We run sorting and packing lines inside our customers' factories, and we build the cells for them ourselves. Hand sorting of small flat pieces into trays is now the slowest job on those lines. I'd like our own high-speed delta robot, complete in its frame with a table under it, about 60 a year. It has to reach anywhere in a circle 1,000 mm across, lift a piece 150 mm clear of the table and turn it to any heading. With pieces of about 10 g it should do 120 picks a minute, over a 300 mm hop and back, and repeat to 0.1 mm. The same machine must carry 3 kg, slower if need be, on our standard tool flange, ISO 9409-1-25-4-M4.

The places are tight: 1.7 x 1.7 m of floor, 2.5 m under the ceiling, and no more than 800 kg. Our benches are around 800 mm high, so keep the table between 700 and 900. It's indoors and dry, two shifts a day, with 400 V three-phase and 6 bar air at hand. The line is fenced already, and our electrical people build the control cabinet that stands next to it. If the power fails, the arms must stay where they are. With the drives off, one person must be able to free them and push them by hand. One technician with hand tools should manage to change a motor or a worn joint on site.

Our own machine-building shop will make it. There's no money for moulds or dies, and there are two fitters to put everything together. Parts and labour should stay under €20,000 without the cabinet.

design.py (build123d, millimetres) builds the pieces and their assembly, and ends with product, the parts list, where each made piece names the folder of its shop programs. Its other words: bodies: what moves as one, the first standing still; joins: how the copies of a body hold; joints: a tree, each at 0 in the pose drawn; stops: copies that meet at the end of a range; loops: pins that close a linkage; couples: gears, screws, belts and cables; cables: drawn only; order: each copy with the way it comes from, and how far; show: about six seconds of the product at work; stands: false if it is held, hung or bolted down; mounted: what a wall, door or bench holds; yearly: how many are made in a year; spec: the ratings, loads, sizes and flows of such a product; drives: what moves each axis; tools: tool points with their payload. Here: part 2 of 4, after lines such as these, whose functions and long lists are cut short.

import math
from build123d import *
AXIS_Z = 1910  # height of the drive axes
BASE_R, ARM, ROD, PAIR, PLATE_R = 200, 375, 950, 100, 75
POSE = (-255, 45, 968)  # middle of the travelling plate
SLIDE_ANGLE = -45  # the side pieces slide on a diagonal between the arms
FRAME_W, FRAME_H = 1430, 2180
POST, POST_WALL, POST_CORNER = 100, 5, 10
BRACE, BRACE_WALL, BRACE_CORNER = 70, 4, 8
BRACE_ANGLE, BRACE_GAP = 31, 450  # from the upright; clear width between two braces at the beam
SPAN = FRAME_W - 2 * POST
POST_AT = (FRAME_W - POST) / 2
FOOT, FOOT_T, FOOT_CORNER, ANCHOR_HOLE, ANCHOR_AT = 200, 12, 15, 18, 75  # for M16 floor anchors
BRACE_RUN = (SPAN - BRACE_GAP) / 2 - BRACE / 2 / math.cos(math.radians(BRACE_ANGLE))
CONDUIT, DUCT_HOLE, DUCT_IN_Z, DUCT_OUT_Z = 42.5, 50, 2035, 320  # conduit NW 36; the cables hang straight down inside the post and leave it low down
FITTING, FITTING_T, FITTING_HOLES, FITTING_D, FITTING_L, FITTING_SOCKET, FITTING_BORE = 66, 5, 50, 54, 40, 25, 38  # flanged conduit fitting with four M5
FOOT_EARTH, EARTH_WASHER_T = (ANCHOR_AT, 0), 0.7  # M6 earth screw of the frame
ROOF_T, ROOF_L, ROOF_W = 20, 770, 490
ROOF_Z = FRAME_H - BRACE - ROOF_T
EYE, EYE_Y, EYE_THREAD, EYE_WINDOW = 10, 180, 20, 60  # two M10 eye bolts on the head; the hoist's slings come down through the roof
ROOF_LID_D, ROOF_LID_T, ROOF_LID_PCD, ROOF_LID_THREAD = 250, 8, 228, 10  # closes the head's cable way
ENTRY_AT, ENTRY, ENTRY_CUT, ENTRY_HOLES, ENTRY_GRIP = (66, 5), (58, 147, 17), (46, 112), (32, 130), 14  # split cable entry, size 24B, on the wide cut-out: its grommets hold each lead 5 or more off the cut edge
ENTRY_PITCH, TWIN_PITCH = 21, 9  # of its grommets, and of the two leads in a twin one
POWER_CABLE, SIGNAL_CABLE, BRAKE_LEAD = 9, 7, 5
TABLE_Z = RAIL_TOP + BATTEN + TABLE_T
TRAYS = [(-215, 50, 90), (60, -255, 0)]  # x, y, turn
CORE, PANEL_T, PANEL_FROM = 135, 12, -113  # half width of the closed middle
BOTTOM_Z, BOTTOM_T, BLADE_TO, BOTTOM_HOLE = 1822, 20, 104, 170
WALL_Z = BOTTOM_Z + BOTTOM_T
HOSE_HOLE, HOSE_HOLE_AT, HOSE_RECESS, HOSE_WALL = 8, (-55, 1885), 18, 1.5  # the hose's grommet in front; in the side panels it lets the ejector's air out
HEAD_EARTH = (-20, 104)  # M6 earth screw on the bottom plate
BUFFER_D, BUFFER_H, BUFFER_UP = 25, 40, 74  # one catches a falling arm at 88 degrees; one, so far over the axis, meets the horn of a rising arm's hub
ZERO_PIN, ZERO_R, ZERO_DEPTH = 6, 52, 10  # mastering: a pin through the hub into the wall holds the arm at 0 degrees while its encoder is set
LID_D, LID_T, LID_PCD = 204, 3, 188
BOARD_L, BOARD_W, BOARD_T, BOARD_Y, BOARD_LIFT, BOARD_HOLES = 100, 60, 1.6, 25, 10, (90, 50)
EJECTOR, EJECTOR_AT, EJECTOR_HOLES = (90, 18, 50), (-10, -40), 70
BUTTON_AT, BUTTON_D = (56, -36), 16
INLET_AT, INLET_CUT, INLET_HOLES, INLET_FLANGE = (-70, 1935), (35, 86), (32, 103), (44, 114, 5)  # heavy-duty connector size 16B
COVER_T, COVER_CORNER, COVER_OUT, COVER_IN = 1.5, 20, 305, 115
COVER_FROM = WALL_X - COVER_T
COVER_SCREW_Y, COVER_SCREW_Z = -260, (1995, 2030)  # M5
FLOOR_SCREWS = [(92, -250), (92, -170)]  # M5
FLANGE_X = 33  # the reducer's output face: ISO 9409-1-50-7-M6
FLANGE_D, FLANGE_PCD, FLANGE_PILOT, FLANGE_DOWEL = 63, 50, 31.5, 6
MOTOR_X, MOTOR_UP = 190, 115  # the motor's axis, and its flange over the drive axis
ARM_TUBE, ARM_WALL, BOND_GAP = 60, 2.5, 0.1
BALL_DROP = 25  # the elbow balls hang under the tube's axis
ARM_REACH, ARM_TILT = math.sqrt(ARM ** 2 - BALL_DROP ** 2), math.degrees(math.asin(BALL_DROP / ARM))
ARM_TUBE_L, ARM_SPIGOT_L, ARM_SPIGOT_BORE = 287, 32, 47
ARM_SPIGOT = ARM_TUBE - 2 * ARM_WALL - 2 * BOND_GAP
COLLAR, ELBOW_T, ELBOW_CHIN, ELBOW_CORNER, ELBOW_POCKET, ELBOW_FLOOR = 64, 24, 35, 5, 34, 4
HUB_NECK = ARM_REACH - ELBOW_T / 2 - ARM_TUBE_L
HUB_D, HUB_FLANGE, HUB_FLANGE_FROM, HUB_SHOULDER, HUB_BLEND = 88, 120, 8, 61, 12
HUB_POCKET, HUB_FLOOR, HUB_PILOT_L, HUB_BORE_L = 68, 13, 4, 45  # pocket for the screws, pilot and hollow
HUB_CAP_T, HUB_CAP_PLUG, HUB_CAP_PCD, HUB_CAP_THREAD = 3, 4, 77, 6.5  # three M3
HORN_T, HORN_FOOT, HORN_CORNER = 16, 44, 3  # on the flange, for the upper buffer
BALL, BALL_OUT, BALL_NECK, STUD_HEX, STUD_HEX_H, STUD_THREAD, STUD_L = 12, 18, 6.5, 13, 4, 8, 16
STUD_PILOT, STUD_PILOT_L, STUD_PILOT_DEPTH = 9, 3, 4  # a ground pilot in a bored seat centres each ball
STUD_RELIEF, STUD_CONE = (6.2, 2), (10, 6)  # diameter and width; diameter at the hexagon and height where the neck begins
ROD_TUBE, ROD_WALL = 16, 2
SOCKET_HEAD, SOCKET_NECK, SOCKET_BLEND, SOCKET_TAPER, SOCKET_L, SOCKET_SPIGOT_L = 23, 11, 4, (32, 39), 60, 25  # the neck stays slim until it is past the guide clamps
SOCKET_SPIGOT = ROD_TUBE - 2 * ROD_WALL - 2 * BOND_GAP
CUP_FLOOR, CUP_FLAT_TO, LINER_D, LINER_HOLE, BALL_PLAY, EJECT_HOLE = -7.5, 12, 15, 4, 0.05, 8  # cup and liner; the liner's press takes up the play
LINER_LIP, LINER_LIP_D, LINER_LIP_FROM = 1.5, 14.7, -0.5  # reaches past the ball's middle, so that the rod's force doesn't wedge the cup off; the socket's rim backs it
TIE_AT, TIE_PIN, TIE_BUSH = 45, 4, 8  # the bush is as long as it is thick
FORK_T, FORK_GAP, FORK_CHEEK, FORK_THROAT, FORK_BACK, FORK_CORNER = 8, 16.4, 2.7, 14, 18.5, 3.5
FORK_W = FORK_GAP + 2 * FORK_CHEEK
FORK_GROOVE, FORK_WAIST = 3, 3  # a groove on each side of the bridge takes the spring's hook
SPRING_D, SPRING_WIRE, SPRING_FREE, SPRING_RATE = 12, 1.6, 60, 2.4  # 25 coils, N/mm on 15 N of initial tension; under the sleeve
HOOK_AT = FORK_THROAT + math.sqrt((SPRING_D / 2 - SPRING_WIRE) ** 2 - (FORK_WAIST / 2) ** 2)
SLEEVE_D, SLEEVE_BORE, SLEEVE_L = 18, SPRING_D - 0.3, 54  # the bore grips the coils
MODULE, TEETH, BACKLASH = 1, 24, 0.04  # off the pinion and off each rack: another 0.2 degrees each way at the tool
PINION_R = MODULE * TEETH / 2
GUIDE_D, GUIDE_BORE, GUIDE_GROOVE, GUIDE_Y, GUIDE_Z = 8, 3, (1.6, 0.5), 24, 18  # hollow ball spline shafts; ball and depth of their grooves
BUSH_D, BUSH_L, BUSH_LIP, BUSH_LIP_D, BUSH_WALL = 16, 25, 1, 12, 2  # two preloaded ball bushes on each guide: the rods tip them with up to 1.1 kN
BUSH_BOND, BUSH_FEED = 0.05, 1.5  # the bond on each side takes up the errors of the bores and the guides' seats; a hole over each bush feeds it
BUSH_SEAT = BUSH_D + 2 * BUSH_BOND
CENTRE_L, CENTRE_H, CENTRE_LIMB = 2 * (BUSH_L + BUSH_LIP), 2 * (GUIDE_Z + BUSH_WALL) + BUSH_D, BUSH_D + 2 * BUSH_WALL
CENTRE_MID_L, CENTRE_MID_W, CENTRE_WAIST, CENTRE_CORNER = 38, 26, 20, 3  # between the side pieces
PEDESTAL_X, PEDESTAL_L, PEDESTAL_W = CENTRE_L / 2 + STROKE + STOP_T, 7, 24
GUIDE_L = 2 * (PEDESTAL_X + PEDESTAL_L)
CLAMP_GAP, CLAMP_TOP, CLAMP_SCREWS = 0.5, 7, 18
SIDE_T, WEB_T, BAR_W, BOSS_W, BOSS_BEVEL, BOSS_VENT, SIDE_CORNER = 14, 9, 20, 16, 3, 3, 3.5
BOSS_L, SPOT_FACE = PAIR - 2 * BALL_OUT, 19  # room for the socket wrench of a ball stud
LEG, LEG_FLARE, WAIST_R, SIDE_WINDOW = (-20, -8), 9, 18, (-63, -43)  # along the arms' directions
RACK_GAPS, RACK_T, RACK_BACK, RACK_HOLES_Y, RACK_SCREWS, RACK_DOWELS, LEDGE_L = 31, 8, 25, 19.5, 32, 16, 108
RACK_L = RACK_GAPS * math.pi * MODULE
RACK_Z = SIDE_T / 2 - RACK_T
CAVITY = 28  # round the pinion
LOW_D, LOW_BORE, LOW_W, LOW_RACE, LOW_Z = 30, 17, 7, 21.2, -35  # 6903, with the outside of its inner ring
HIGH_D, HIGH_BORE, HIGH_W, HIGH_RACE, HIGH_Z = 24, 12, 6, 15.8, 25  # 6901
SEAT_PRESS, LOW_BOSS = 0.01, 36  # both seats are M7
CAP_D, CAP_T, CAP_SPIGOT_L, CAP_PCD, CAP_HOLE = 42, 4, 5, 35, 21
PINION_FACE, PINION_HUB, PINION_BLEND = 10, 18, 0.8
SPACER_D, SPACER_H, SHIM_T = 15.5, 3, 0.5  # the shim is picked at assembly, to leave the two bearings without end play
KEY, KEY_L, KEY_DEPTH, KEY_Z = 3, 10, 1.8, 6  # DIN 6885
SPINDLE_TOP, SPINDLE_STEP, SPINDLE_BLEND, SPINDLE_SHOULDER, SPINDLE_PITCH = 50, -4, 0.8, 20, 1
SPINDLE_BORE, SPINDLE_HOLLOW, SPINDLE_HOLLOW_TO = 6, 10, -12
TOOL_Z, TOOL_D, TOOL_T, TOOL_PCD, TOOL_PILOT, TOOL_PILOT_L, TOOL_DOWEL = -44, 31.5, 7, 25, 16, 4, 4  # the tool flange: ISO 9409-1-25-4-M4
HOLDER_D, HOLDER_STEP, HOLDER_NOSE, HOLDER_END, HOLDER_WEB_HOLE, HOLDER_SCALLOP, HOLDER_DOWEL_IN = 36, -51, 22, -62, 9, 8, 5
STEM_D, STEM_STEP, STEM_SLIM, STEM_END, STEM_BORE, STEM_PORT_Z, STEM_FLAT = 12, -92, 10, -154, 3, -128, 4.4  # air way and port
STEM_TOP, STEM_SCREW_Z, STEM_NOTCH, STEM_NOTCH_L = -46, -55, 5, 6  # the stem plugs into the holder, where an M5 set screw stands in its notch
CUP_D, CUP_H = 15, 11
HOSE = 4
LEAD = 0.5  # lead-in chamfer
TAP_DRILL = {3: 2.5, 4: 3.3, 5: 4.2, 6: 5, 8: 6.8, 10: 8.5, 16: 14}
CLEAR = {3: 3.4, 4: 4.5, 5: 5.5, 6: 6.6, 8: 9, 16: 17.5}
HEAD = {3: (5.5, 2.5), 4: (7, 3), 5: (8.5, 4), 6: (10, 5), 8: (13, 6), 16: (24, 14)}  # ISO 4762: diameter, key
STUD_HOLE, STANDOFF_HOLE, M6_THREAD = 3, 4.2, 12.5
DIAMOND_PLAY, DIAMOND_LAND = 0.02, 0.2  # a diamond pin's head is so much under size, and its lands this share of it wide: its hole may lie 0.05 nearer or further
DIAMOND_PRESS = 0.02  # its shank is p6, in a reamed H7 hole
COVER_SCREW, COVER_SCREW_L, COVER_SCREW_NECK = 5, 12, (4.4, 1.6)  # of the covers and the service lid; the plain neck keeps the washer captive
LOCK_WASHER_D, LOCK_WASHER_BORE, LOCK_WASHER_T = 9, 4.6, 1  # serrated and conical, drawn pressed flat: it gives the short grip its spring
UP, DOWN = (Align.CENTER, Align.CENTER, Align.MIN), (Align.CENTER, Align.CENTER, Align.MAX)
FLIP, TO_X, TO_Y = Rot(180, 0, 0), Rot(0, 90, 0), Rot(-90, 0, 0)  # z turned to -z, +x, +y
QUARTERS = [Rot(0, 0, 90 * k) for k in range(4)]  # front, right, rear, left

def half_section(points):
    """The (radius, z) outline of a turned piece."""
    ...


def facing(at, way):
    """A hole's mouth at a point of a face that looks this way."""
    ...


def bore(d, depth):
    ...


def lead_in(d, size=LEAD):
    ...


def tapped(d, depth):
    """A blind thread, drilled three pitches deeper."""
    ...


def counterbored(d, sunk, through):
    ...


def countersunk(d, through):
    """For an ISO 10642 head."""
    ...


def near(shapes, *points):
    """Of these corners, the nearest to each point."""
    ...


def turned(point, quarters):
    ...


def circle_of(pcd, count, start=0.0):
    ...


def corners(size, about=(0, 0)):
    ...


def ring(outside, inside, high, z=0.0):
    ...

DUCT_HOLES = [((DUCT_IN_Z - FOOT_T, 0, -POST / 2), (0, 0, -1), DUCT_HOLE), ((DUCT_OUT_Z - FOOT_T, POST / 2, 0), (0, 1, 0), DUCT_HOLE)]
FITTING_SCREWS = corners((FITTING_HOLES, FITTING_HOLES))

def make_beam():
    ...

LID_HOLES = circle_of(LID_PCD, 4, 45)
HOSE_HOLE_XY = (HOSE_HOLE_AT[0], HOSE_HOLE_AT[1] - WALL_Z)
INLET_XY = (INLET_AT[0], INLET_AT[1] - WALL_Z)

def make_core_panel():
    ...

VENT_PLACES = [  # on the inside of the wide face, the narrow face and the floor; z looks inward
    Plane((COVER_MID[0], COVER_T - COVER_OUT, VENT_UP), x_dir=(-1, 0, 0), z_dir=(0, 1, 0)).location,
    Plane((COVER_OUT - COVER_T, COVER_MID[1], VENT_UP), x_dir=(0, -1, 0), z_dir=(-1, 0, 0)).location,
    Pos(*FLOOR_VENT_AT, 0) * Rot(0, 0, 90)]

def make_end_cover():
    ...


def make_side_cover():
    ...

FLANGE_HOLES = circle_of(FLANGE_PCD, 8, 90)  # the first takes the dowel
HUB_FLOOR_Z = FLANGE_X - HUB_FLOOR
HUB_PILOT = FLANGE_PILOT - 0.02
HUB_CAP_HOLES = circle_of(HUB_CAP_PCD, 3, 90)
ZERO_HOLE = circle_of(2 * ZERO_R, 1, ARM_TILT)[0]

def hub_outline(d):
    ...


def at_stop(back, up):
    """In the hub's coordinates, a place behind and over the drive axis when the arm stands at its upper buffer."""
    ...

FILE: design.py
def flange_outline():
    """With the horn, whose back then lies flat on the buffer."""
    back, tip = BASE_R - CORE - BUFFER_H, BUFFER_UP + BUFFER_D / 2
    horn = [at_stop(back, tip), at_stop(back - HORN_T, tip)]
    with BuildSketch() as outline:
        add(hub_outline(HUB_FLANGE))
        Polygon(at_stop(back, 0), *horn, (-HORN_FOOT, -HUB_SHOULDER), (0, -HUB_SHOULDER), align=None)
        fillet(near(outline.vertices(), at_stop(back, math.sqrt((HUB_FLANGE / 2) ** 2 - back ** 2))), HUB_BLEND)
        fillet(near(outline.vertices(), *horn), HORN_CORNER)
    return outline.sketch


def make_arm_hub():
    """z along the drive axis, the tube's spigot toward -y."""
    with BuildPart() as hub:
        extrude(Pos(0, 0, -FLANGE_X) * hub_outline(HUB_D), amount=FLANGE_X + HUB_FLANGE_FROM)
        extrude(Pos(0, 0, HUB_FLANGE_FROM) * flange_outline(), amount=FLANGE_X - HUB_FLANGE_FROM)
        with Locations((0, 0, FLANGE_X)):
            Cylinder(HUB_PILOT / 2, HUB_PILOT_L, align=UP)
        chamfer(hub.edges().sort_by(Axis.Z)[-1], LEAD)
        with Locations(facing((0, -HUB_SHOULDER, 0), (0, -1, 0))):
            Cylinder(COLLAR / 2, HUB_NECK - HUB_SHOULDER, align=UP)
            Cylinder(ARM_SPIGOT / 2, HUB_NECK + ARM_SPIGOT_L - HUB_SHOULDER, align=UP)
        chamfer(hub.edges().sort_by(Axis.Y)[0], LEAD)
        with Locations(facing((0, -HUB_NECK - ARM_SPIGOT_L, 0), (0, -1, 0))):
            bore(ARM_SPIGOT_BORE, HUB_BORE_L)
        with Locations(facing((0, 0, -FLANGE_X), (0, 0, -1))):
            bore(HUB_POCKET, FLANGE_X + HUB_FLOOR_Z)
            lead_in(HUB_POCKET)
        with Locations(*[facing((x, y, -FLANGE_X), (0, 0, -1)) for x, y in HUB_CAP_HOLES]):
            tapped(3, HUB_CAP_THREAD)
        with Locations(*[(x, y, FLANGE_X) for x, y in FLANGE_HOLES[1:]]):
            bore(CLEAR[6], HUB_FLOOR)
        with Locations((*FLANGE_HOLES[0], FLANGE_X)):
            bore(FLANGE_DOWEL, HUB_FLOOR)
        with Locations((*ZERO_HOLE, FLANGE_X)):
            bore(ZERO_PIN, FLANGE_X - HUB_FLANGE_FROM)
    return hub.part


HUB_CAP_D, HUB_CAP_FIT = HUB_D, HUB_POCKET - 0.3


def make_hub_cap():
    r = HUB_CAP_FIT / 2
    with BuildPart() as cap:
        revolve(half_section([(0, -HUB_CAP_T), (HUB_CAP_D / 2 - LEAD, -HUB_CAP_T), (HUB_CAP_D / 2, LEAD - HUB_CAP_T), (HUB_CAP_D / 2, 0), (r, 0), (r, HUB_CAP_PLUG - LEAD), (r - LEAD, HUB_CAP_PLUG),
                              (0, HUB_CAP_PLUG)]), Axis.Z)
        with Locations(*[facing((x, y, -HUB_CAP_T), (0, 0, -1)) for x, y in HUB_CAP_HOLES]):
            countersunk(3, HUB_CAP_T)
    return cap.part


def make_arm_tube():
    return ring(ARM_TUBE, ARM_TUBE - 2 * ARM_WALL, ARM_TUBE_L)


STUD_DEPTH = STUD_L + 2


def stud_seat():
    tapped(STUD_THREAD, STUD_DEPTH)
    bore(STUD_PILOT, STUD_PILOT_DEPTH)
    lead_in(STUD_PILOT)


def make_elbow_cap():
    """z along the tube toward the hub, y down to the ball line."""
    with BuildPart() as cap:
        with BuildSketch(Plane.XY.offset(-ELBOW_T / 2)) as outline:
            Circle(COLLAR / 2)
            Rectangle(COLLAR, ELBOW_CHIN, align=(Align.CENTER, Align.MIN))
            fillet(outline.vertices().group_by(Axis.Y)[-1], ELBOW_CORNER)
        extrude(amount=ELBOW_T)
        chamfer(cap.faces().sort_by(Axis.Z)[0].edges(), 2 * LEAD)
        Cylinder(ARM_SPIGOT / 2, ELBOW_T / 2 + ARM_SPIGOT_L, align=UP)
        chamfer(cap.edges().sort_by(Axis.Z)[-1], LEAD)
        with Locations((0, 0, ELBOW_T / 2 + ARM_SPIGOT_L)):
            bore(ARM_SPIGOT_BORE, ARM_SPIGOT_L)
            bore(ELBOW_POCKET, ARM_SPIGOT_L + ELBOW_T - ELBOW_FLOOR)
        with Locations(*[facing((s * COLLAR / 2, BALL_DROP, 0), (s, 0, 0)) for s in (-1, 1)]):
            stud_seat()
    return cap.part


# ================================================================ ball joints, rods and spring ties
NECK_BLEND, STUD_FIT = 1.25, STUD_PILOT - 0.02


def stud_outline():
    """Half section of the ball stud within its hexagon; the shoulder at z = 0."""
    relief, width = STUD_RELIEF
    cone, neck_from = STUD_CONE
    r, neck, pilot, flat = STUD_THREAD / 2, BALL_NECK / 2, STUD_FIT / 2, STUD_HEX / 2 - LEAD
    under = BALL_OUT - math.sqrt((BALL / 2) ** 2 - neck ** 2)
    with BuildSketch() as outline:
        with BuildLine():
            Polyline((0, BALL_OUT + BALL / 2), (0, -STUD_L), (r - 1, -STUD_L), (r, 1 - STUD_L), (r, -STUD_PILOT_L - width))
            ThreePointArc((r, -STUD_PILOT_L - width), (relief / 2, -STUD_PILOT_L - width / 2), (r, -STUD_PILOT_L))
            Polyline((r, -STUD_PILOT_L), (pilot, -STUD_PILOT_L), (pilot, 0), (flat, 0), (flat, STUD_HEX_H), (cone / 2, STUD_HEX_H), (neck, neck_from + 1), (neck, under))
            ThreePointArc((neck, under), (BALL / 2, BALL_OUT), (0, BALL_OUT + BALL / 2))
        make_face()
        fillet(near(outline.vertices(), (neck, under), (neck, neck_from + 1), (cone / 2, STUD_HEX_H)), NECK_BLEND)
        fillet(near(outline.vertices(), (pilot, 0)), LEAD)
    return outline.sketch


def make_ball_stud():
    with BuildPart() as stud:
        revolve(Plane.XZ * stud_outline(), Axis.Z)
        extrude(hexagon(STUD_HEX), amount=STUD_HEX_H)
    return stud.part


def socket_outline():
    """Half section of the socket as turned; the ball's centre at the origin, the rod on +z."""
    head, neck, r, spigot, end = SOCKET_HEAD / 2, SOCKET_NECK / 2, ROD_TUBE / 2, SOCKET_SPIGOT / 2, SOCKET_L + SOCKET_SPIGOT_L
    over = math.sqrt(head ** 2 - neck ** 2)
    with BuildSketch() as outline:
        with BuildLine():
            ThreePointArc((0, -head), (head, 0), (neck, over))
            Polyline((neck, over), (neck, SOCKET_TAPER[0]), (r, SOCKET_TAPER[1]), (r, SOCKET_L), (spigot, SOCKET_L), (spigot, end - LEAD), (spigot - LEAD, end), (0, end), (0, -head))
        make_face()
        fillet(near(outline.vertices(), (neck, over)), SOCKET_BLEND)
    return outline.sketch


def make_socket():
    """An open cup that faces +x, toward the other rod of the pair."""
    with BuildPart() as socket:
        revolve(Plane.XZ * socket_outline(), Axis.Z)
        with Locations((LINER_LIP, 0, CUP_FLAT_TO)):
            Box(SOCKET_HEAD, 2 * SOCKET_HEAD, 2 * SOCKET_HEAD, align=(Align.MIN, Align.CENTER, Align.MAX), mode=Mode.SUBTRACT)
        with Locations(facing((LINER_LIP, 0, 0), (1, 0, 0))):
            bore(LINER_D, LINER_LIP - CUP_FLOOR)
            lead_in(LINER_D, 0.3)
            bore(EJECT_HOLE, SOCKET_HEAD)  # a punch pushes a worn liner out through it
        with Locations(facing((0, ROD_TUBE / 2, TIE_AT), (0, 1, 0))):
            bore(TIE_BUSH, ROD_TUBE)
    return socket.part


LINER_FIT, LINER_CUP = LINER_D + 0.1, BALL / 2 + BALL_PLAY


def make_liner():
    """The ball's centre at the origin, the mouth toward +z."""
    r, back = LINER_FIT / 2, CUP_FLOOR
    with BuildPart() as liner:
        revolve(half_section([(LINER_HOLE / 2, back), (r - LEAD, back), (r, back + LEAD), (r, LINER_LIP_FROM), (LINER_LIP_D / 2, LINER_LIP_FROM), (LINER_LIP_D / 2, LINER_LIP), (LINER_HOLE / 2, LINER_LIP)]), Axis.Z)
        Sphere(LINER_CUP, mode=Mode.SUBTRACT)
    return liner.part


def make_tie_bush():
    with BuildPart() as bush:
        Cylinder(TIE_BUSH / 2, TIE_BUSH, align=UP)
        Hole(TIE_PIN / 2)
        chamfer(bush.edges().filter_by(GeomType.CIRCLE), 0.2)
    return bush.part


def make_rod_tube():
    return ring(ROD_TUBE, ROD_TUBE - 2 * ROD_WALL, ROD - 2 * SOCKET_L)


def make_spring_fork():
    """Pivots on a socket about y; the spring's hook lies round the waist of its bridge."""
    with BuildPart() as fork:
        with BuildSketch() as outline:
            with Locations((-FORK_T / 2, 0)):
                Rectangle(FORK_BACK + FORK_T / 2, FORK_W, align=(Align.MIN, Align.CENTER))
                Rectangle(FORK_THROAT + FORK_T / 2, FORK_GAP, align=(Align.MIN, Align.CENTER), mode=Mode.SUBTRACT)
            fillet(near(outline.vertices(), *[(x, s * w / 2) for x, w in ((FORK_THROAT, FORK_GAP), (FORK_BACK, FORK_W)) for s in (-1, 1)]), FORK_CORNER)
        extrude(amount=FORK_T / 2, both=True)
        with BuildSketch(Plane.XZ):
            Circle(FORK_T / 2)
            Rectangle(FORK_BACK, FORK_T, align=(Align.MIN, Align.CENTER))
            Circle(TIE_PIN / 2, mode=Mode.SUBTRACT)
        extrude(amount=FORK_W, both=True, mode=Mode.INTERSECT)
        with Locations(*[(FORK_BACK, 0, s * (FORK_T + FORK_WAIST) / 2) for s in (-1, 1)]):
            Box(FORK_BACK, FORK_GROOVE, FORK_T, mode=Mode.SUBTRACT)
    return fork.part


def make_tie_spring():
    """As stretched between the forks, along x. Its raised half hooks are open toward +z, and stand out of the sleeve even when it is slack."""
    r, hook = (SPRING_D - SPRING_WIRE) / 2, PAIR / 2 - HOOK_AT
    with BuildPart() as spring:
        with Locations(TO_X):
            Cylinder(SPRING_D / 2, SLEEVE_L)
            Cylinder(SPRING_D / 2 - SPRING_WIRE, SLEEVE_L, mode=Mode.SUBTRACT)
        for s in (-1, 1):
            with BuildLine(Plane.XZ) as wire:
                Line((s * (SLEEVE_L / 2 - SPRING_WIRE), -r), (s * hook, -r))
                ThreePointArc((s * hook, -r), (s * (hook + r), 0), (s * hook, r))
            with BuildSketch(Plane.YZ.offset(s * (SLEEVE_L / 2 - SPRING_WIRE))):
                with Locations((0, -r)):
                    Circle(SPRING_WIRE / 2 - 0.01)
            sweep(path=wire.line)
    return spring.part


def make_spring_sleeve():
    """Rubber tube, pushed over the spring before it is hooked in: it damps the coils."""
    return ring(SLEEVE_D, SLEEVE_BORE, SLEEVE_L)


TIE_PIN_L, TIE_PIN_THREAD = FORK_W + 0.2, 6


def make_tie_pin():
    """Shoulder screw, 4 mm with M3."""
    with BuildPart() as pin:
        revolve(half_section([(0, 3), (3.2, 3), (3.5, 2.7), (3.5, 0), (TIE_PIN / 2 - 0.01, 0), (TIE_PIN / 2 - 0.01, -TIE_PIN_L), (1.5, -TIE_PIN_L), (1.5, -TIE_PIN_L - TIE_PIN_THREAD), (0, -TIE_PIN_L - TIE_PIN_THREAD)]), Axis.Z)
        extrude(hexagon(2.5, 3), amount=-2, mode=Mode.SUBTRACT)
    return pin.part


# ================================================================ travelling plate
def on_slide(x, y):
    """From the arms' directions to the side piece's own."""
    a = math.radians(-SLIDE_ANGLE)
    return (x * math.cos(a) - y * math.sin(a), x * math.sin(a) + y * math.cos(a))


def mirrored(points):
    return points + [(-x, y) for x, y in reversed(points)]


BAR_FRONT, BAR_BACK, PEDESTAL_FRONT = BAR_W / 2 - GUIDE_Y, -BAR_W / 2 - GUIDE_Y, PEDESTAL_W / 2 - GUIDE_Y
PEDESTAL_MID = PEDESTAL_X + PEDESTAL_L / 2
CLAMP_HOLES = [(sx * PEDESTAL_MID, sy * CLAMP_SCREWS / 2 - GUIDE_Y) for sx in (-1, 1) for sy in (-1, 1)]
CLAMP_THREAD = 7.5
BOSS_IN, BOSS_OUT = BOSS_W / 2 - PLATE_R, -BOSS_W / 2 - PLATE_R
STUD_SEATS = [((m * on_slide(s * BOSS_L / 2, -PLATE_R)[0], on_slide(s * BOSS_L / 2, -PLATE_R)[1], 0), (m * on_slide(s, 0)[0], on_slide(s, 0)[1], 0)) for m in (1, -1) for s in (-1, 1)]
BOSS_VENTS = mirrored([on_slide(0, -PLATE_R)])


def make_side_piece():
    """Two ball bosses at right angles, a web between them, and a bar with the rack's ledge and the guides' pedestals."""
    near_corner = on_slide(BOSS_L / 2, BOSS_IN)
    shoulder = (GUIDE_L / 2, near_corner[1] + near_corner[0] - GUIDE_L / 2)
    crotch = (near_corner[0] + BAR_BACK - near_corner[1], BAR_BACK)
    leg_foot, waist = on_slide(LEG[0], BOSS_IN), on_slide(LEG[0], LEG[0])
    with BuildPart() as side:
        with BuildSketch() as bar:
            Polygon(*mirrored([crotch, on_slide(-BOSS_L / 2, BOSS_IN), on_slide(-BOSS_L / 2, BOSS_OUT), on_slide(BOSS_L / 2, BOSS_OUT), shoulder,
                               (GUIDE_L / 2, PEDESTAL_FRONT), (PEDESTAL_X, PEDESTAL_FRONT), (LEDGE_L / 2 + SIDE_CORNER, BAR_FRONT)]), align=None)
            fillet(near(bar.vertices(), *mirrored([crotch, shoulder])), SIDE_CORNER)
        extrude(amount=SIDE_T / 2, both=True)
        with BuildSketch() as web:
            Polygon(waist, *mirrored([leg_foot, on_slide(-BOSS_L / 2, BOSS_IN), on_slide(0, -PLATE_R), (PEDESTAL_MID, -GUIDE_Y)]), align=None)
            fillet(near(web.vertices(), waist), WAIST_R)
            fillet(near(web.vertices(), *mirrored([leg_foot])), LEG_FLARE)
            low, high = SIDE_WINDOW
            triangle = [on_slide(LEG[1], low), on_slide(LEG[1] + high - low, low), on_slide(LEG[1], high)]
            for points in (triangle, mirrored(triangle)[3:]):
                Polygon(*points, align=None, mode=Mode.SUBTRACT)
                fillet(near(web.vertices(), *points), SIDE_CORNER)
        extrude(amount=WEB_T / 2, both=True)
        chamfer([e for e in side.edges() if abs(e.length - BOSS_L) < 0.01 and abs(abs(e.center().Z) - SIDE_T / 2) < 0.01], BOSS_BEVEL)
        with Locations((PEDESTAL_MID, -GUIDE_Y), (-PEDESTAL_MID, -GUIDE_Y)):
            Box(PEDESTAL_L, PEDESTAL_W, 2 * GUIDE_Z)
        with Locations(Pos(0, -GUIDE_Y, GUIDE_Z) * TO_X, Pos(0, -GUIDE_Y, -GUIDE_Z) * TO_X):
            Cylinder(GUIDE_D / 2, GUIDE_L, mode=Mode.SUBTRACT)
        with BuildSketch(Plane.XY.offset(RACK_Z)):
            RectangleRounded(LEDGE_L, 2 * RACK_BACK, SIDE_CORNER)
        extrude(amount=RACK_T, mode=Mode.SUBTRACT)
        with Locations(*[(s * x, -RACK_HOLES_Y, RACK_Z) for x in (RACK_SCREWS, RACK_DOWELS) for s in (-1, 1)]):
            bore(3, SIDE_T)  # M3 and dowels
        for way in (1, -1):
            with Locations(*[facing((x, y, way * GUIDE_Z), (0, 0, way)) for x, y in CLAMP_HOLES]):
                tapped(3, CLAMP_THREAD)
        with Locations(*[facing(at, way) for at, way in STUD_SEATS]):
            Cylinder(SPOT_FACE / 2, BALL_OUT, align=UP, mode=Mode.SUBTRACT)
            stud_seat()
            bore(TAP_DRILL[STUD_THREAD], BOSS_L / 2)
        with Locations(*[(x, y, SIDE_T / 2) for x, y in BOSS_VENTS]):
            bore(BOSS_VENT, SIDE_T / 2)  # lets the air out as the studs go in
    return side.part


def make_guide():
    """Its grooves lie to the sides, where the clamps don't press."""
    r, (ball, depth) = GUIDE_D / 2, GUIDE_GROOVE
    with BuildPart() as guide:
        revolve(half_section([(GUIDE_BORE / 2, 0), (r - LEAD, 0), (r, LEAD), (r, GUIDE_L - LEAD), (r - LEAD, GUIDE_L), (GUIDE_BORE / 2, GUIDE_L)]), Axis.Z)
        with PolarLocations(r - depth + ball / 2, 2, 90):
            Cylinder(ball / 2, GUIDE_L, align=UP, mode=Mode.SUBTRACT)
    return guide.part


def make_guide_clamp():
    """A cap with a flat back, which has no notch; the guide's axis is x. Two screws draw it down across its gap."""
    with BuildPart() as clamp:
        with BuildSketch(Plane.YZ):
            with Locations((0, CLAMP_GAP)):
                Rectangle(PEDESTAL_W, CLAMP_TOP - CLAMP_GAP, align=(Align.CENTER, Align.MIN))
            Circle(GUIDE_D / 2, mode=Mode.SUBTRACT)
        extrude(amount=PEDESTAL_L / 2, both=True)
        with Locations(*[(0, s * CLAMP_SCREWS / 2, CLAMP_TOP) for s in (-1, 1)]):
            bore(CLEAR[3], CLAMP_TOP)
    return clamp.part


def make_rack():
    """In the side piece's coordinates; a gap lies at x = 0."""
    slope, half_gap = math.tan(math.radians(20)), (math.pi * MODULE / 2 + BACKLASH) / 2
    with BuildPart() as rack:
        with BuildSketch(Plane.XY.offset(RACK_Z)):
            with Locations((0, -RACK_BACK)):
                Rectangle(RACK_L, RACK_BACK - PINION_R + MODULE, align=(Align.CENTER, Align.MIN))
            with Locations((0, -PINION_R)), GridLocations(math.pi * MODULE, 0, RACK_GAPS, 1):
                Polygon(*mirrored([(half_gap + slope * y, y) for y in (-1.25 * MODULE, 1.1 * MODULE)]), align=None, mode=Mode.SUBTRACT)
        extrude(amount=RACK_T)
        with Locations(*[(s * RACK_SCREWS, -RACK_HOLES_Y, SIDE_T / 2) for s in (-1, 1)]):
            countersunk(3, RACK_T)
        with Locations(*[(s * RACK_DOWELS, -RACK_HOLES_Y, SIDE_T / 2) for s in (-1, 1)]):
            bore(3, RACK_T)
    return rack.part


BUSHES, FEED_HOLES = corners((2 * GUIDE_Y, 2 * GUIDE_Z)), corners((BUSH_L, 2 * GUIDE_Y))
CAP_HOLES = circle_of(CAP_PCD, 4, 45)
CAP_THREAD = 8
LOW_SEAT, HIGH_SEAT, CENTRE_LOW = LOW_D - SEAT_PRESS, HIGH_D - SEAT_PRESS, LOW_Z - LEAD


def make_centre_piece():
    """An H with bushes in each limb; the racks run through its two slots to the pinion, and the lower bearing is pressed into its boss from below."""
    with BuildPart() as centre:
        with BuildSketch(Plane.YZ) as outline:
            Rectangle(CENTRE_WAIST, 2 * GUIDE_Z)
            with Locations((0, GUIDE_Z), (0, -GUIDE_Z)):
                RectangleRounded(2 * GUIDE_Y + CENTRE_LIMB, CENTRE_LIMB, CENTRE_LIMB / 2 - 1)
            fillet(near(outline.vertices(), *corners((CENTRE_WAIST, 2 * GUIDE_Z - CENTRE_LIMB))), CENTRE_CORNER)
        extrude(amount=CENTRE_L / 2, both=True)
        with GridLocations(CENTRE_MID_L + CENTRE_L, 0, 2, 1):
            Box(CENTRE_L, CENTRE_MID_W, CENTRE_H, mode=Mode.SUBTRACT)
        with Locations((0, 0, -CENTRE_H / 2)):
            Cylinder(LOW_BOSS / 2, -CENTRE_LOW - CENTRE_H / 2, align=DOWN)
        with Locations(*[facing((CENTRE_L / 2, y, z), (1, 0, 0)) for y, z in BUSHES]):
            bore(BUSH_SEAT, CENTRE_L - BUSH_LIP)
            bore(BUSH_LIP_D, CENTRE_L)
            lead_in(BUSH_SEAT, 0.3)
        with Locations(*[facing((x, y, s * CENTRE_H / 2), (0, 0, s)) for x, y in FEED_HOLES for s in (-1, 1)]):
            bore(BUSH_FEED, 2 * BUSH_WALL)
        with Locations((0, 0, CENTRE_H / 2)):
            bore(CAVITY, CENTRE_H)
            lead_in(CAVITY, 0.3)
            with Locations(*CAP_HOLES):
                tapped(3, CAP_THREAD)
        with Locations(facing((0, 0, CENTRE_LOW), (0, 0, -1))):
            bore(LOW_SEAT, LOW_W + LEAD)
            lead_in(LOW_SEAT)
    return centre.part


def make_ball_bush():
    """The nut of a ball spline; its rows of balls, which close the gap to the guide under preload, are left out"""
    with BuildPart() as bush:
        Cylinder(BUSH_D / 2, BUSH_L)
        chamfer(bush.edges().filter_by(GeomType.CIRCLE), LEAD)
        Hole(GUIDE_D / 2 + 0.02)
    return bush.part


CAP_SPIGOT, CAP_LOW, CAP_TOP = CAVITY - 0.03, CENTRE_H / 2 - CAP_SPIGOT_L, CENTRE_H / 2 + CAP_T


def make_bearing_cap():
    """The upper bearing is pressed in from above; the cap comes off with it by hand when the shim is changed."""
    r, seat = CAP_SPIGOT / 2, HIGH_SEAT / 2
    with BuildPart() as cap:
        revolve(half_section([(CAP_HOLE / 2, CAP_LOW), (r - LEAD, CAP_LOW), (r, CAP_LOW + LEAD), (r, CENTRE_H / 2), (CAP_D / 2, CENTRE_H / 2), (CAP_D / 2, CAP_TOP - LEAD), (CAP_D / 2 - LEAD, CAP_TOP),
                              (seat + LEAD, CAP_TOP), (seat, CAP_TOP - LEAD), (seat, HIGH_Z), (CAP_HOLE / 2, HIGH_Z)]), Axis.Z)
        with Locations(*[(x, y, CAP_TOP) for x, y in CAP_HOLES]):
            bore(CLEAR[3], CAP_T)
    return cap.part


NUT_Z = HIGH_Z + HIGH_W + SPACER_H
SPINDLE_RELIEF, SPINDLE_GROOVE, SHOULDER_RELIEF = (10.4, 1.6), NUT_Z - 0.3, 1
TOOL_HOLES, TOOL_DOWEL_AT, TOOL_BACK = circle_of(TOOL_PCD, 4, 45), (TOOL_PCD / 2, 0), TOOL_Z + TOOL_T


def make_spindle():
    """Hollow, in one with the tool flange. It slides through both bearings from below; its nut, M12 x 1, clamps their inner rings and the pinion against the shoulder."""
    low, high, rim, pilot, (relief, width) = LOW_BORE / 2, HIGH_BORE / 2, TOOL_D / 2, TOOL_PILOT / 2, SPINDLE_RELIEF
    hollow, way_up = SPINDLE_HOLLOW / 2, SPINDLE_BORE / 2
    with BuildPart() as spindle:
        revolve(half_section([(pilot + LEAD, TOOL_Z), (rim - LEAD, TOOL_Z), (rim, TOOL_Z + LEAD), (rim, TOOL_BACK), (SPINDLE_SHOULDER / 2, TOOL_BACK), (SPINDLE_SHOULDER / 2, LOW_Z), (low, LOW_Z),
                              (low, SPINDLE_STEP - LEAD), (low - LEAD, SPINDLE_STEP), (high, SPINDLE_STEP), (high, SPINDLE_GROOVE - width), (relief / 2, SPINDLE_GROOVE - width), (relief / 2, SPINDLE_GROOVE),
                              (high, SPINDLE_GROOVE), (high, SPINDLE_TOP - LEAD), (high - LEAD, SPINDLE_TOP), (way_up, SPINDLE_TOP), (way_up, SPINDLE_HOLLOW_TO), (hollow, SPINDLE_HOLLOW_TO),
                              (hollow, TOOL_Z + TOOL_PILOT_L), (pilot, TOOL_Z + TOOL_PILOT_L), (pilot, TOOL_Z + LEAD)]), Axis.Z)
        fillet(spindle.edges().filter_by(GeomType.CIRCLE).filter_by_position(Axis.Z, SPINDLE_STEP, SPINDLE_STEP).sort_by(SortBy.RADIUS)[0], SPINDLE_BLEND)
        with Locations((0, 0, LOW_Z + SHOULDER_RELIEF / 2)):
            Torus(low, SHOULDER_RELIEF / 2, mode=Mode.SUBTRACT)
        extrude(key_outline(), amount=KEY, mode=Mode.SUBTRACT)
        with Locations(*[(x, y, TOOL_BACK) for x, y in TOOL_HOLES]):
            bore(4, TOOL_T)  # M4
        with Locations((*TOOL_DOWEL_AT, TOOL_BACK)):
            bore(TOOL_DOWEL, TOOL_T)
    return spindle.part


def key_outline():
    with BuildSketch(Plane.YZ.offset(HIGH_BORE / 2 - KEY_DEPTH)) as outline:
        with Locations((0, KEY_Z)):
            SlotOverall(KEY_L, KEY, rotation=90)
    return outline.sketch


def make_key():
    with BuildPart() as key:
        with BuildSketch():
            SlotOverall(KEY_L, KEY)
        extrude(amount=KEY)
        chamfer(key.faces().sort_by(Axis.Z)[0].edges() + key.faces().sort_by(Axis.Z)[-1].edges(), 0.2)
    return key.part


PINION_Z, PINION_TOP = RACK_Z - 1, HIGH_Z - SPACER_H - SHIM_T
KEYWAY_TO = HIGH_BORE / 2 + 1.4


def tooth_outline():
    """Involute teeth, one centred on +x."""
    pressure = math.radians(20)
    base, root, tip = PINION_R * math.cos(pressure), PINION_R - 1.25 * MODULE, PINION_R + MODULE

    def flank(r, middle, side):
        roll = math.acos(min(base / r, 1))
        half = (math.pi * MODULE / 2 - BACKLASH) / (2 * PINION_R) + math.tan(pressure) - pressure - math.tan(roll) + roll
        return (r * math.cos(middle + side * half), r * math.sin(middle + side * half))

    step = 2 * math.pi / TEETH
    with BuildSketch() as outline:
        with BuildLine():
            for a in (k * step for k in range(TEETH)):
                Line(flank(root, a, -1), flank(base, a, -1))
                ThreePointArc(*(flank(r, a, -1) for r in (base, PINION_R, tip)))
                Line(flank(tip, a, -1), flank(tip, a, 1))
                ThreePointArc(*(flank(r, a, 1) for r in (tip, PINION_R, base)))
                Polyline(flank(base, a, 1), flank(root, a, 1), flank(root, a + step, -1))
        make_face()
    return outline.sketch


def make_pinion():
    """With a sleeve under it and a shim and a ring on its hub, it spaces the two bearings."""
    with BuildPart() as pinion:
        extrude(Pos(0, 0, PINION_Z) * tooth_outline(), amount=PINION_FACE)
        with Locations((0, 0, PINION_Z)):
            Cylinder(PINION_HUB / 2, PINION_TOP - PINION_Z, align=UP)
        fillet([edge for edge in pinion.edges().filter_by(GeomType.CIRCLE) if edge.is_closed and edge.center().Z < PINION_TOP - 1], PINION_BLEND)
        Hole(HIGH_BORE / 2)
        with Locations(facing((0, 0, PINION_Z), (0, 0, -1))):
            lead_in(HIGH_BORE)
        Box(KEYWAY_TO, KEY, CENTRE_H, align=(Align.MIN, Align.CENTER, Align.CENTER), mode=Mode.SUBTRACT)
    return pinion.part


HOLDER_PILOT, HOLDER_TOP = TOOL_PILOT - 0.02, TOOL_Z + TOOL_PILOT_L - LEAD


def make_tool_holder():
    """Takes the stem of the suction cup on the tool flange, ISO 9409-1-25-4-M4; a gripper is bolted on in its place."""
    r, nose, pilot, web = HOLDER_D / 2, HOLDER_NOSE / 2, HOLDER_PILOT / 2, HOLDER_WEB_HOLE / 2
    with BuildPart() as holder:
        revolve(half_section([(web, HOLDER_TOP), (pilot - LEAD, HOLDER_TOP), (pilot, HOLDER_TOP - LEAD), (pilot, TOOL_Z), (r - LEAD, TOOL_Z), (r, TOOL_Z - LEAD), (r, HOLDER_STEP), (nose, HOLDER_STEP),
                              (nose, HOLDER_END + LEAD), (nose - LEAD, HOLDER_END), (STEM_D / 2 + LEAD, HOLDER_END), (STEM_D / 2, HOLDER_END + LEAD), (STEM_D / 2, STEM_TOP), (web, STEM_TOP)]), Axis.Z)
        with Locations(*[facing((x, y, HOLDER_END), (0, 0, -1)) for x, y in TOOL_HOLES]):
            bore(HOLDER_SCALLOP, HOLDER_STEP - HOLDER_END)
            bore(CLEAR[4], TOOL_Z - HOLDER_END)
        with Locations((*TOOL_DOWEL_AT, TOOL_Z)):
            bore(TOOL_DOWEL, HOLDER_DOWEL_IN + LEAD)
        with Locations(facing((nose, 0, STEM_SCREW_Z), (1, 0, 0))):
            bore(5, nose)  # M5
    return holder.part

STEM_FLAT_L, STEM_PORT_L, STEM_CUP_THREAD, STEM_BORE_L, STEM_FIT = 12, 5, 6.5, 29, STEM_D - 0.03


def make_stem():
    """The vacuum comes in at its side and goes down to the cup's M5 port."""
    r = STEM_FIT / 2
    with BuildPart() as stem:
        revolve(half_section([(0, STEM_TOP), (r - LEAD, STEM_TOP), (r, STEM_TOP - LEAD), (r, STEM_STEP + 1), (STEM_SLIM / 2, STEM_STEP), (STEM_SLIM / 2, STEM_END + LEAD), (STEM_SLIM / 2 - LEAD, STEM_END),
                              (0, STEM_END)]), Axis.Z)
        with Locations((STEM_NOTCH, 0, STEM_SCREW_Z)):
            Box(STEM_D, STEM_D, STEM_NOTCH_L, align=(Align.MIN, Align.CENTER, Align.CENTER), mode=Mode.SUBTRACT)
        with Locations(facing((0, 0, STEM_END), (0, 0, -1))):
            tapped(5, STEM_CUP_THREAD)
            bore(STEM_BORE, STEM_BORE_L)
        with Locations((STEM_FLAT, 0, STEM_PORT_Z)):
            Box(STEM_D, STEM_D, STEM_FLAT_L, align=(Align.MIN, Align.CENTER, Align.CENTER), mode=Mode.SUBTRACT)
        with Locations(facing((STEM_FLAT, 0, STEM_PORT_Z), (1, 0, 0))):
            tapped(3, STEM_PORT_L)
    return stem.part


# ================================================================ bought parts
def hexagon(across, z=0.0):
    with BuildSketch(Plane.XY.offset(z)) as outline:
        RegularPolygon(across / 2, 6, major_radius=False)
    return outline.sketch


def cap_screw(d, length):
    head, key = HEAD[d]
    with BuildPart() as screw:
        revolve(half_section([(0, -length), (0.4 * d, -length), (d / 2, 0.1 * d - length), (d / 2, 0), (head / 2, 0), (head / 2, 0.9 * d), (head / 2 - 0.1 * d, d), (0, d)]), Axis.Z)
        extrude(hexagon(key, d), amount=-0.55 * d, mode=Mode.SUBTRACT)
    return screw.part


def button_screw(d, length):
    r, high = 0.95 * d, 0.55 * d
    with BuildPart() as screw:
        revolve(half_section([(0, -length), (0.4 * d, -length), (d / 2, 0.1 * d - length), (d / 2, 0), (r, 0), (r, 0.15 * high), (0.8 * r, 0.6 * high), (0.42 * r, high), (0, high)]), Axis.Z)
        extrude(hexagon(0.6 * d, high), amount=-0.6 * high, mode=Mode.SUBTRACT)
    return screw.part


def countersunk_screw(d, length):
    with BuildPart() as screw:
        revolve(half_section([(0, -length), (0.4 * d, -length), (d / 2, 0.1 * d - length), (d / 2, -0.62 * d), (1.12 * d, 0), (0, 0)]), Axis.Z)
        extrude(hexagon(0.63 * d), amount=-0.4 * d, mode=Mode.SUBTRACT)
    return screw.part


def nut(d, across, high):
    with BuildPart() as piece:
        extrude(hexagon(across), amount=high)
        Hole(d / 2)
    return piece.part


def lock_nut(d, across, high, overall):
    """ISO 10511, with its nylon insert."""
    with BuildPart() as piece:
        extrude(hexagon(across), amount=high)
        with Locations((0, 0, high)):
            Cone(0.47 * across, 0.4 * across, overall - high, align=UP)
        Hole(d / 2)
    return piece.part


def set_screw(d, length):
    with BuildPart() as screw:
        revolve(half_section([(0, -length), (0.38 * d, -length), (d / 2, 0.12 * d - length), (d / 2, 0), (0, 0)]), Axis.Z)
        extrude(hexagon(d / 2), amount=-0.39 * length, mode=Mode.SUBTRACT)
    return screw.part


def spring_pin(d, length):
    """ISO 8752, as driven in."""
    with BuildPart() as pin:
        Cylinder(d / 2, length, align=UP)
        chamfer(pin.edges().filter_by(GeomType.CIRCLE), 0.2 * d, 0.1 * d)
        Cylinder(0.3 * d, length, align=UP, mode=Mode.SUBTRACT)
        Box(d, 0.12 * d, length, align=(Align.MIN, Align.CENTER, Align.MIN), mode=Mode.SUBTRACT)
    return pin.part


def dowel(d, length):
    with BuildPart() as pin:
        Cylinder(d / 2, length, align=UP)
        chamfer(pin.edges().filter_by(GeomType.CIRCLE), 0.1 * d)
    return pin.part


def diamond_pin(d, shank, head):
    """Pressed in below z = 0. Its head is relieved along x, the way to the pilot or the round dowel, so that it only fixes the turn."""
    r, fit, land = (d - DIAMOND_PLAY) / 2, (d + DIAMOND_PRESS) / 2, DIAMOND_LAND * d / 2
    with BuildPart() as pin:
        revolve(half_section([(0, -shank), (fit - LEAD, -shank), (fit, LEAD - shank), (fit, 0), (r, 0), (r, head - LEAD), (r - LEAD, head), (0, head)]), Axis.Z)
        with BuildSketch():
            Rectangle(2 * d, 2 * d)
            with PolarLocations(0, 2):
                Polygon((0, 0), (land + r * math.tan(math.radians(30)), 0), (land, r), (-land, r), (-land - r * math.tan(math.radians(30)), 0), align=None, mode=Mode.SUBTRACT)
        extrude(amount=head, mode=Mode.SUBTRACT)
    return pin.part


def make_cover_screw():
    """ISO 7380; its thread is rolled after the lock washer is on."""
    neck, long = COVER_SCREW_NECK
    with BuildPart() as screw:
        add(button_screw(COVER_SCREW, COVER_SCREW_L))
        add(ring(2 * COVER_SCREW, neck, long, -long), mode=Mode.SUBTRACT)
    return screw.part


def make_lock_washer():
    """Under the screw's head at z = 0; its serrations are left off"""
    return ring(LOCK_WASHER_D, LOCK_WASHER_BORE, LOCK_WASHER_T, -LOCK_WASHER_T)


def make_clinch_stud():
    with BuildPart() as stud:
        Cylinder(STUD_HOLE / 2, 8, align=UP)
    return stud.part


def make_buffer():
    with BuildPart() as buffer:
        Cylinder(BUFFER_D / 2, BUFFER_H, align=UP)
        fillet(buffer.edges().sort_by(Axis.Z)[-1], 5)
        Cylinder(6 / 2, 18, align=DOWN)
    return buffer.part


def make_eye_bolt():
    """DIN 580."""
    collar, outer, inner = 25, 45, 25
    with BuildPart() as bolt:
        revolve(half_section([(0, -17), (EYE / 2 - 1, -17), (EYE / 2, -16), (EYE / 2, 0), (collar / 2, 0), (collar / 2, 3.6), (2.8, 8), (0, 8)]), Axis.Z)
        with Locations(Pos(0, 0, outer / 2) * Rot(90, 0, 0)):
            Torus((outer + inner) / 4, (outer - inner) / 4)
    return bolt.part


def make_conduit_fitting():
    """Locks the conduit in its socket, clamps the cables, and lines the post's hole with a rounded mouth; its clip and clamp are drawn as one with it"""
    spigot, floor, end = DUCT_HOLE / 2 - 0.3, FITTING_L - FITTING_SOCKET, -POST_WALL - 3
    with BuildPart() as fitting:
        with BuildSketch():
            RectangleRounded(FITTING, FITTING, (FITTING - FITTING_HOLES) / 2)
            with Locations(*FITTING_SCREWS):
                Circle(CLEAR[5] / 2, mode=Mode.SUBTRACT)
        extrude(amount=FITTING_T)
        revolve(half_section([(0, end), (spigot - LEAD, end), (spigot, end + LEAD), (spigot, 0), (FITTING_D / 2, 0), (FITTING_D / 2, FITTING_L - 2), (FITTING_D / 2 - 2, FITTING_L), (0, FITTING_L)]), Axis.Z)
        with Locations((0, 0, FITTING_L)):
            bore(CONDUIT + 0.2, FITTING_L - floor)
            bore(FITTING_BORE, FITTING_L - end)
        fillet(fitting.faces().sort_by(Axis.Z)[0].inner_wires()[0].edges(), 4)
    return fitting.part


def make_hose_grommet():
    with BuildPart() as piece:
        with Locations((0, 0, 0.9), (0, 0, -HOSE_WALL - 0.9)):
            Cylinder(6, 1.8)
        fillet(piece.edges(), 0.7)
        Cylinder(HOSE_HOLE / 2, HOSE_WALL, align=DOWN)
        Hole(2.5)
    return piece.part


def entry_hole(row, column, twin=0):
    """Two rows of grommets for the power cables, two for the encoders' and a row of twin ones for the brakes' leads."""
    return ((column - 0.5) * ENTRY_PITCH + twin * TWIN_PITCH / 2, (2 - row) * ENTRY_PITCH)


def make_cable_entry():
    """A split frame with slit rubber grommets that grip the cables; drawn as one piece"""
    with BuildPart() as entry:
        with BuildSketch():
            RectangleRounded(*ENTRY[:2], 6)
            for row, d in enumerate((POWER_CABLE, POWER_CABLE, SIGNAL_CABLE, SIGNAL_CABLE, BRAKE_LEAD)):
                with Locations(*[entry_hole(row, column, twin) for column in (0, 1) for twin in ((-1, 1) if d == BRAKE_LEAD else (0,))]):
                    Circle(d / 2 + 0.1, mode=Mode.SUBTRACT)
        extrude(amount=ENTRY[2])
        with Locations(*[(x, y, ENTRY[2]) for x, y in corners(ENTRY_HOLES)]):
            counterbored(5, ENTRY[2] - ENTRY_GRIP, ENTRY[2])
    return entry.part


LUG_HOLE, LUG_W, LUG_T, LUG_L, LUG_BARREL, LUG_BORE, LUG_CRIMP = 6.4, 10, 1.7, 18, 5.5, 3.8, 8


def make_earth_lug():
    """The wire leaves along +x."""
    with BuildPart() as lug:
        with BuildSketch():
            Circle(LUG_W / 2)
            with Locations((LUG_W / 4, 0)):
                Rectangle(LUG_W / 2 + 0.2, LUG_W)
            Circle(LUG_HOLE / 2, mode=Mode.SUBTRACT)
        extrude(amount=LUG_T)
        with BuildSketch(Plane.YZ.offset(LUG_W / 2)), Locations((0, LUG_T / 2)):
            RectangleRounded(LUG_W, LUG_T, 0.2 * LUG_T)
        with BuildSketch(Plane.YZ.offset(LUG_L - LUG_CRIMP)), Locations((0, LUG_BARREL / 2)):
            RectangleRounded(LUG_BARREL, LUG_BARREL, LUG_BARREL / 2 - 0.02)
        loft()
        with BuildSketch(Plane.YZ.offset(LUG_L - LUG_CRIMP)), Locations((0, LUG_BARREL / 2)):
            Circle(LUG_BARREL / 2)
        extrude(amount=LUG_CRIMP)
        with BuildSketch(Plane.YZ.offset(LUG_L)), Locations((0, LUG_BARREL / 2)):
            Circle(LUG_BORE / 2)
        extrude(amount=-LUG_CRIMP, mode=Mode.SUBTRACT)
        with Locations((LUG_L - LUG_CRIMP + 1.3, 0, LUG_BARREL)):
            Cylinder(0.8, LUG_BARREL, mode=Mode.SUBTRACT)  # to see that the wire is home
    return lug.part


INLET_DEEP, HOOD_H = 24, 72


def make_inlet():
    """Bulkhead housing with an earth contact and modules for power, brakes, encoders and air; z out of the panel."""
    with BuildPart() as inlet:
        with BuildSketch():
            RectangleRounded(*INLET_FLANGE[:2], 4)
            with Locations(*corners(INLET_HOLES)):
                Circle(CLEAR[4] / 2, mode=Mode.SUBTRACT)
        extrude(amount=INLET_FLANGE[2])
        with BuildSketch():
            RectangleRounded(INLET_CUT[0] + 8, INLET_CUT[1] + 7, 6)
        extrude(amount=INLET_DEEP)
        with BuildSketch():
            RectangleRounded(INLET_CUT[0] - 3, INLET_CUT[1] - 4, 6)
        extrude(amount=-PANEL_T - 6)
    return inlet.part


def make_inlet_hood():
    with BuildPart() as hood:
        with BuildSketch(Plane.XY.offset(INLET_DEEP)):
            RectangleRounded(INLET_CUT[0] + 8, INLET_CUT[1] + 7, 6)
        extrude(amount=HOOD_H - INLET_DEEP - 12)
        chamfer(hood.faces().sort_by(Axis.Z)[-1].edges(), 1)
        with Locations((0, 0, HOOD_H)):
            Cylinder(CONDUIT / 2 + 2, 12, align=DOWN)
    return hood.part


def make_ejector():
    """Compact vacuum unit: valve, nozzle, filter and switch. Supply at +x, vacuum at -x, plug on top."""
    long, wide, high = EJECTOR
    with BuildPart() as ejector:
        Box(long - 16, wide, high, align=UP)
        Box(long, wide, high / 2, align=UP)
        chamfer(ejector.edges().filter_by(Axis.Y).group_by(Axis.Z)[-1], 3)
        with Locations(*[(s * (long / 2 - 22), 0, high) for s in (-1, 1)]):
            Cylinder(5.5, 10, align=UP)  # push-in ports
        with Locations((0, 0, high)):
            Box(14, 10, 7, align=UP)
        with Locations(*[facing((s * EJECTOR_HOLES / 2, 0, 0), (0, 0, -1)) for s in (-1, 1)]):
            bore(4, 10)
    return ejector.part


def make_release_button():
    """Its head under z = 0, its body and nut above the lid."""
    with BuildPart() as button:
        revolve(half_section([(0, -2.5), (6, -2.5), (6, -1.8), (8.2, -1.8), (9, -1), (9, 0), (BUTTON_D / 2, 0), (BUTTON_D / 2, 20), (6, 20), (6, 28), (0, 28)]), Axis.Z)
    return button.part


NIPPLE_OUT, NIPPLE_UP = 4.5, 11


def make_hose_nipple():
    """Miniature barbed elbow, M3; z out of the port, the barb toward -x."""
    with BuildPart() as nipple:
        Box(5, 5, NIPPLE_OUT + 2.5, align=UP)
        Cylinder(3 / 2, 3, align=DOWN)
        with Locations(facing((0, 0, NIPPLE_OUT), (-1, 0, 0))):
            Cylinder(1.5, NIPPLE_UP, align=UP)
            Cylinder(0.6, NIPPLE_UP, align=UP, mode=Mode.SUBTRACT)
        with Locations((0, 0, NIPPLE_OUT + 0.8)):
            bore(1.4, NIPPLE_OUT + 4)
    return nipple.part


CUP_HEX_H, CUP_POST, CUP_NECK = 3, 4, 3.5


def make_cup_fitting():
    with BuildPart() as fitting:
        extrude(hexagon(8), amount=-CUP_HEX_H)
        Cylinder(5 / 2, 4.5, align=UP)
        Cylinder(CUP_POST / 2, CUP_HEX_H + CUP_NECK, align=DOWN)
        Hole(1)
    return fitting.part


def make_suction_cup():
    r, top = CUP_POST / 2, -CUP_HEX_H
    with BuildPart() as cup:
        revolve(half_section([(r, top), (r + 1.6, top), (r + 1.6, top - 2.8), (5.9, 2.9 - CUP_H), (CUP_D / 2, 0.4 - CUP_H), (CUP_D / 2, -CUP_H), (CUP_D / 3, 1.8 - CUP_H), (r, 1.8 - CUP_H)]), Axis.Z)
    return cup.part


TIE_BAND, TIE_BAND_T = 3.6, 1


def hose_tie(d):
    """A cable tie round a tube and the hose that lies on its +x side; its lock is left off"""
    with BuildPart() as tie:
        with BuildSketch():
            for grow, mode in ((TIE_BAND_T, Mode.ADD), (0, Mode.SUBTRACT)):
                big, small, far = d / 2 + grow, HOSE / 2 + 0.3 + grow, d / 2 + HOSE / 2 + 0.3
                c = (big - small) / far
                s = math.sqrt(1 - c * c)
                Circle(big, mode=mode)
                Polygon((big * c, -big * s), (far + small * c, -small * s), (far + small * c, small * s), (big * c, big * s), align=None, mode=mode)
                with Locations((far, 0)):
                    Circle(small, mode=mode)
        extrude(amount=TIE_BAND / 2, both=True)
    return tie.part


# ================================================================ where things stand
def arm_angles(x, y, z, turn=0.0):
    """The four arms' angles under the horizontal for a place of the plate and a turn of the tool."""
    angles = []
    for k in range(4):
        shift = PINION_R * math.radians(turn) * (1 if k in (0, 3) else -1)
        a = math.radians(SLIDE_ANGLE)
        across, inward = turned((x + shift * math.cos(a), y + shift * math.sin(a)), -k)
        out, down = PLATE_R - inward - BASE_R, AXIS_Z - z
        angles.append(math.degrees(math.atan2(down, out) - math.acos((out ** 2 + down ** 2 + across ** 2 + ARM ** 2 - ROD ** 2) / (2 * ARM * math.hypot(out, down)))))
    return angles


def point(place, x=0.0, y=0.0, z=0.0):
    return (place * Pos(x, y, z)).position


def way(place, x=0.0, y=0.0, z=0.0):
    return point(place, x, y, z) - place.position


ANGLES = arm_angles(*POSE)
DRIVES = [quarter * Pos(0, -BASE_R, AXIS_Z) for quarter in QUARTERS]
REDUCERS = [drive * TO_X for drive in DRIVES]
MOTORS = [drive * Pos(MOTOR_X, 0, MOTOR_UP) for drive in DRIVES]
ARMS = [drive * Rot(angle - ARM_TILT, 0, 0) for drive, angle in zip(DRIVES, ANGLES)]
HUBS = [arm * TO_X for arm in ARMS]
ELBOWS = [arm * Pos(0, -ARM_REACH, 0) * TO_Y for arm in ARMS]
PLATE = Pos(*POSE) * Rot(0, 0, SLIDE_ANGLE)
SIDES = [PLATE, PLATE * Rot(0, 0, 180)]
SIDE_OF = [0, 1, 1, 0]  # the side piece that each limb holds


def limb(k):
    """Places of the four sockets (rod a top, bottom, rod b top, bottom) and of the two spring ties."""
    top, low, across = point(ELBOWS[k], y=BALL_DROP), point(Pos(*POSE) * QUARTERS[k], y=-PLATE_R), way(QUARTERS[k], x=1)
    along = (low - top).normalized()
    normal = along.cross(across).normalized()
    inward = normal.cross(along)
    sockets = [Plane(end + across * s * PAIR / 2, x_dir=inward * -s, z_dir=along * e).location for s in (-1, 1) for end, e in ((top, 1), (low, -1))]
    ties = [Plane(end + along * e * TIE_AT, x_dir=across, z_dir=across.cross(normal)).location for end, e in ((top, 1), (low, -1))]
    return sockets, ties


SOCKETS = [place for k in range(4) for place in limb(k)[0]]
TIES = [place for k in range(4) for place in limb(k)[1]]
FORKS = [tie * QUARTERS[k] * Pos(-PAIR / 2, 0, 0) for tie in TIES for k in (0, 2)]
PINS = [tie * Pos(s * PAIR / 2, FORK_W / 2, 0) * TO_Y for tie in TIES for s in (-1, 1)]
POSTS = [Plane((sx * POST_AT, sy * POST_AT, FOOT_T), x_dir=(0, 0, 1), z_dir=(0, sx, 0)).location for sx, sy in ((-1, -1), (1, -1), (-1, 1), (1, 1))]
BRACE_TOP = (SPAN / 2 - BRACE_RUN, (BRACE - FRAME_W) / 2, FRAME_H - POST)
BRACE_WAY = (math.sin(math.radians(BRACE_ANGLE)), 0, -math.cos(math.radians(BRACE_ANGLE)))
BRACES = [quarter * Plane((s * BRACE_TOP[0], *BRACE_TOP[1:]), x_dir=(s * BRACE_WAY[0], 0, BRACE_WAY[2]), z_dir=(0, -s, 0)).location for quarter in QUARTERS for s in (-1, 1)]
COVERS = [quarter * Pos(0, 0, BOTTOM_Z) for quarter in QUARTERS]
VENTS = [cover * place for cover in COVERS for place in VENT_PLACES]
PANELS = [quarter * Pos(0, PANEL_T - CORE, WALL_Z) * Rot(90, 0, 0) for quarter in QUARTERS]
INLET = PANELS[2] * Pos(*INLET_XY, PANEL_T)
LID = Pos(0, 0, BOTTOM_Z - LID_T)
LID_HEADS = [LID * Pos(x, y, -LOCK_WASHER_T) * FLIP for x, y in LID_HOLES]
COVER_SEATS = [Pos(x, y, -COVER_T) * FLIP for x, y in FLOOR_SCREWS] + [facing((COVER_FROM, COVER_SCREW_Y, z - BOTTOM_Z), (-1, 0, 0)) for z in COVER_SCREW_Z]
COVER_HEADS = [cover * seat * Pos(0, 0, LOCK_WASHER_T) for cover in COVERS for seat in COVER_SEATS]
BOARD = LID * Pos(0, BOARD_Y, BOARD_LIFT)
TRAY_PLACES = [Pos(x, y, TABLE_Z) * Rot(0, 0, turn) for x, y, turn in TRAYS]
GUIDE_AXES = [side * Pos(0, -GUIDE_Y, 0) * half * Pos(0, 0, GUIDE_Z) for side in SIDES for half in (Pos(), FLIP)]
CLAMPS = [axis * Pos(s * PEDESTAL_MID, 0, 0) for axis in GUIDE_AXES for s in (-1, 1)]
SPACERS = [PLATE * Pos(0, 0, z - SPACER_H) for z in (HIGH_Z, NUT_Z)]
NIPPLE = PLATE * Pos(STEM_FLAT, 0, STEM_PORT_Z) * TO_X
ARM_TIES, ROD_TIES = [(110, 180), (250, 0)], [(150, 70), (400, 190), (ROD - 90, 215)]  # how far along, and the hose's bearing


def on_arm(along, bearing):
    return ARMS[0] * Pos(0, -along, 0) * Rot(90, 0, 0) * Rot(0, 0, bearing)


def on_rod(along, bearing):
    """The hose follows the right rod of the front pair."""
    return SOCKETS[2] * Pos(0, 0, along) * Rot(0, 0, bearing)


ROOF_LID = Pos(0, 0, ROOF_Z + ROOF_T)
CABLE_ENTRY = ROOF_LID * Pos(*ENTRY_AT, ROOF_LID_T)
HOSE_EXIT = PANELS[0] * Pos(*HOSE_HOLE_XY, PANEL_T)
EARTHS = [Pos(*HEAD_EARTH, WALL_Z), Pos(POST_AT + FOOT_EARTH[0], POST_AT + FOOT_EARTH[1], FOOT_T) * Rot(0, 0, -90)]
FITTINGS = [POSTS[3] * facing(at, out) for at, out, d in DUCT_HOLES]


def each(piece, places):
    return [place * piece for place in places]


def beams(z, at, quarters):
    return [QUARTERS[k] * Pos(-SPAN / 2, -at, z) for k in quarters]


if __name__ == "__main__":
    beam, panel, cover_ends = make_beam(), make_core_panel(), (make_end_cover(), make_side_cover())
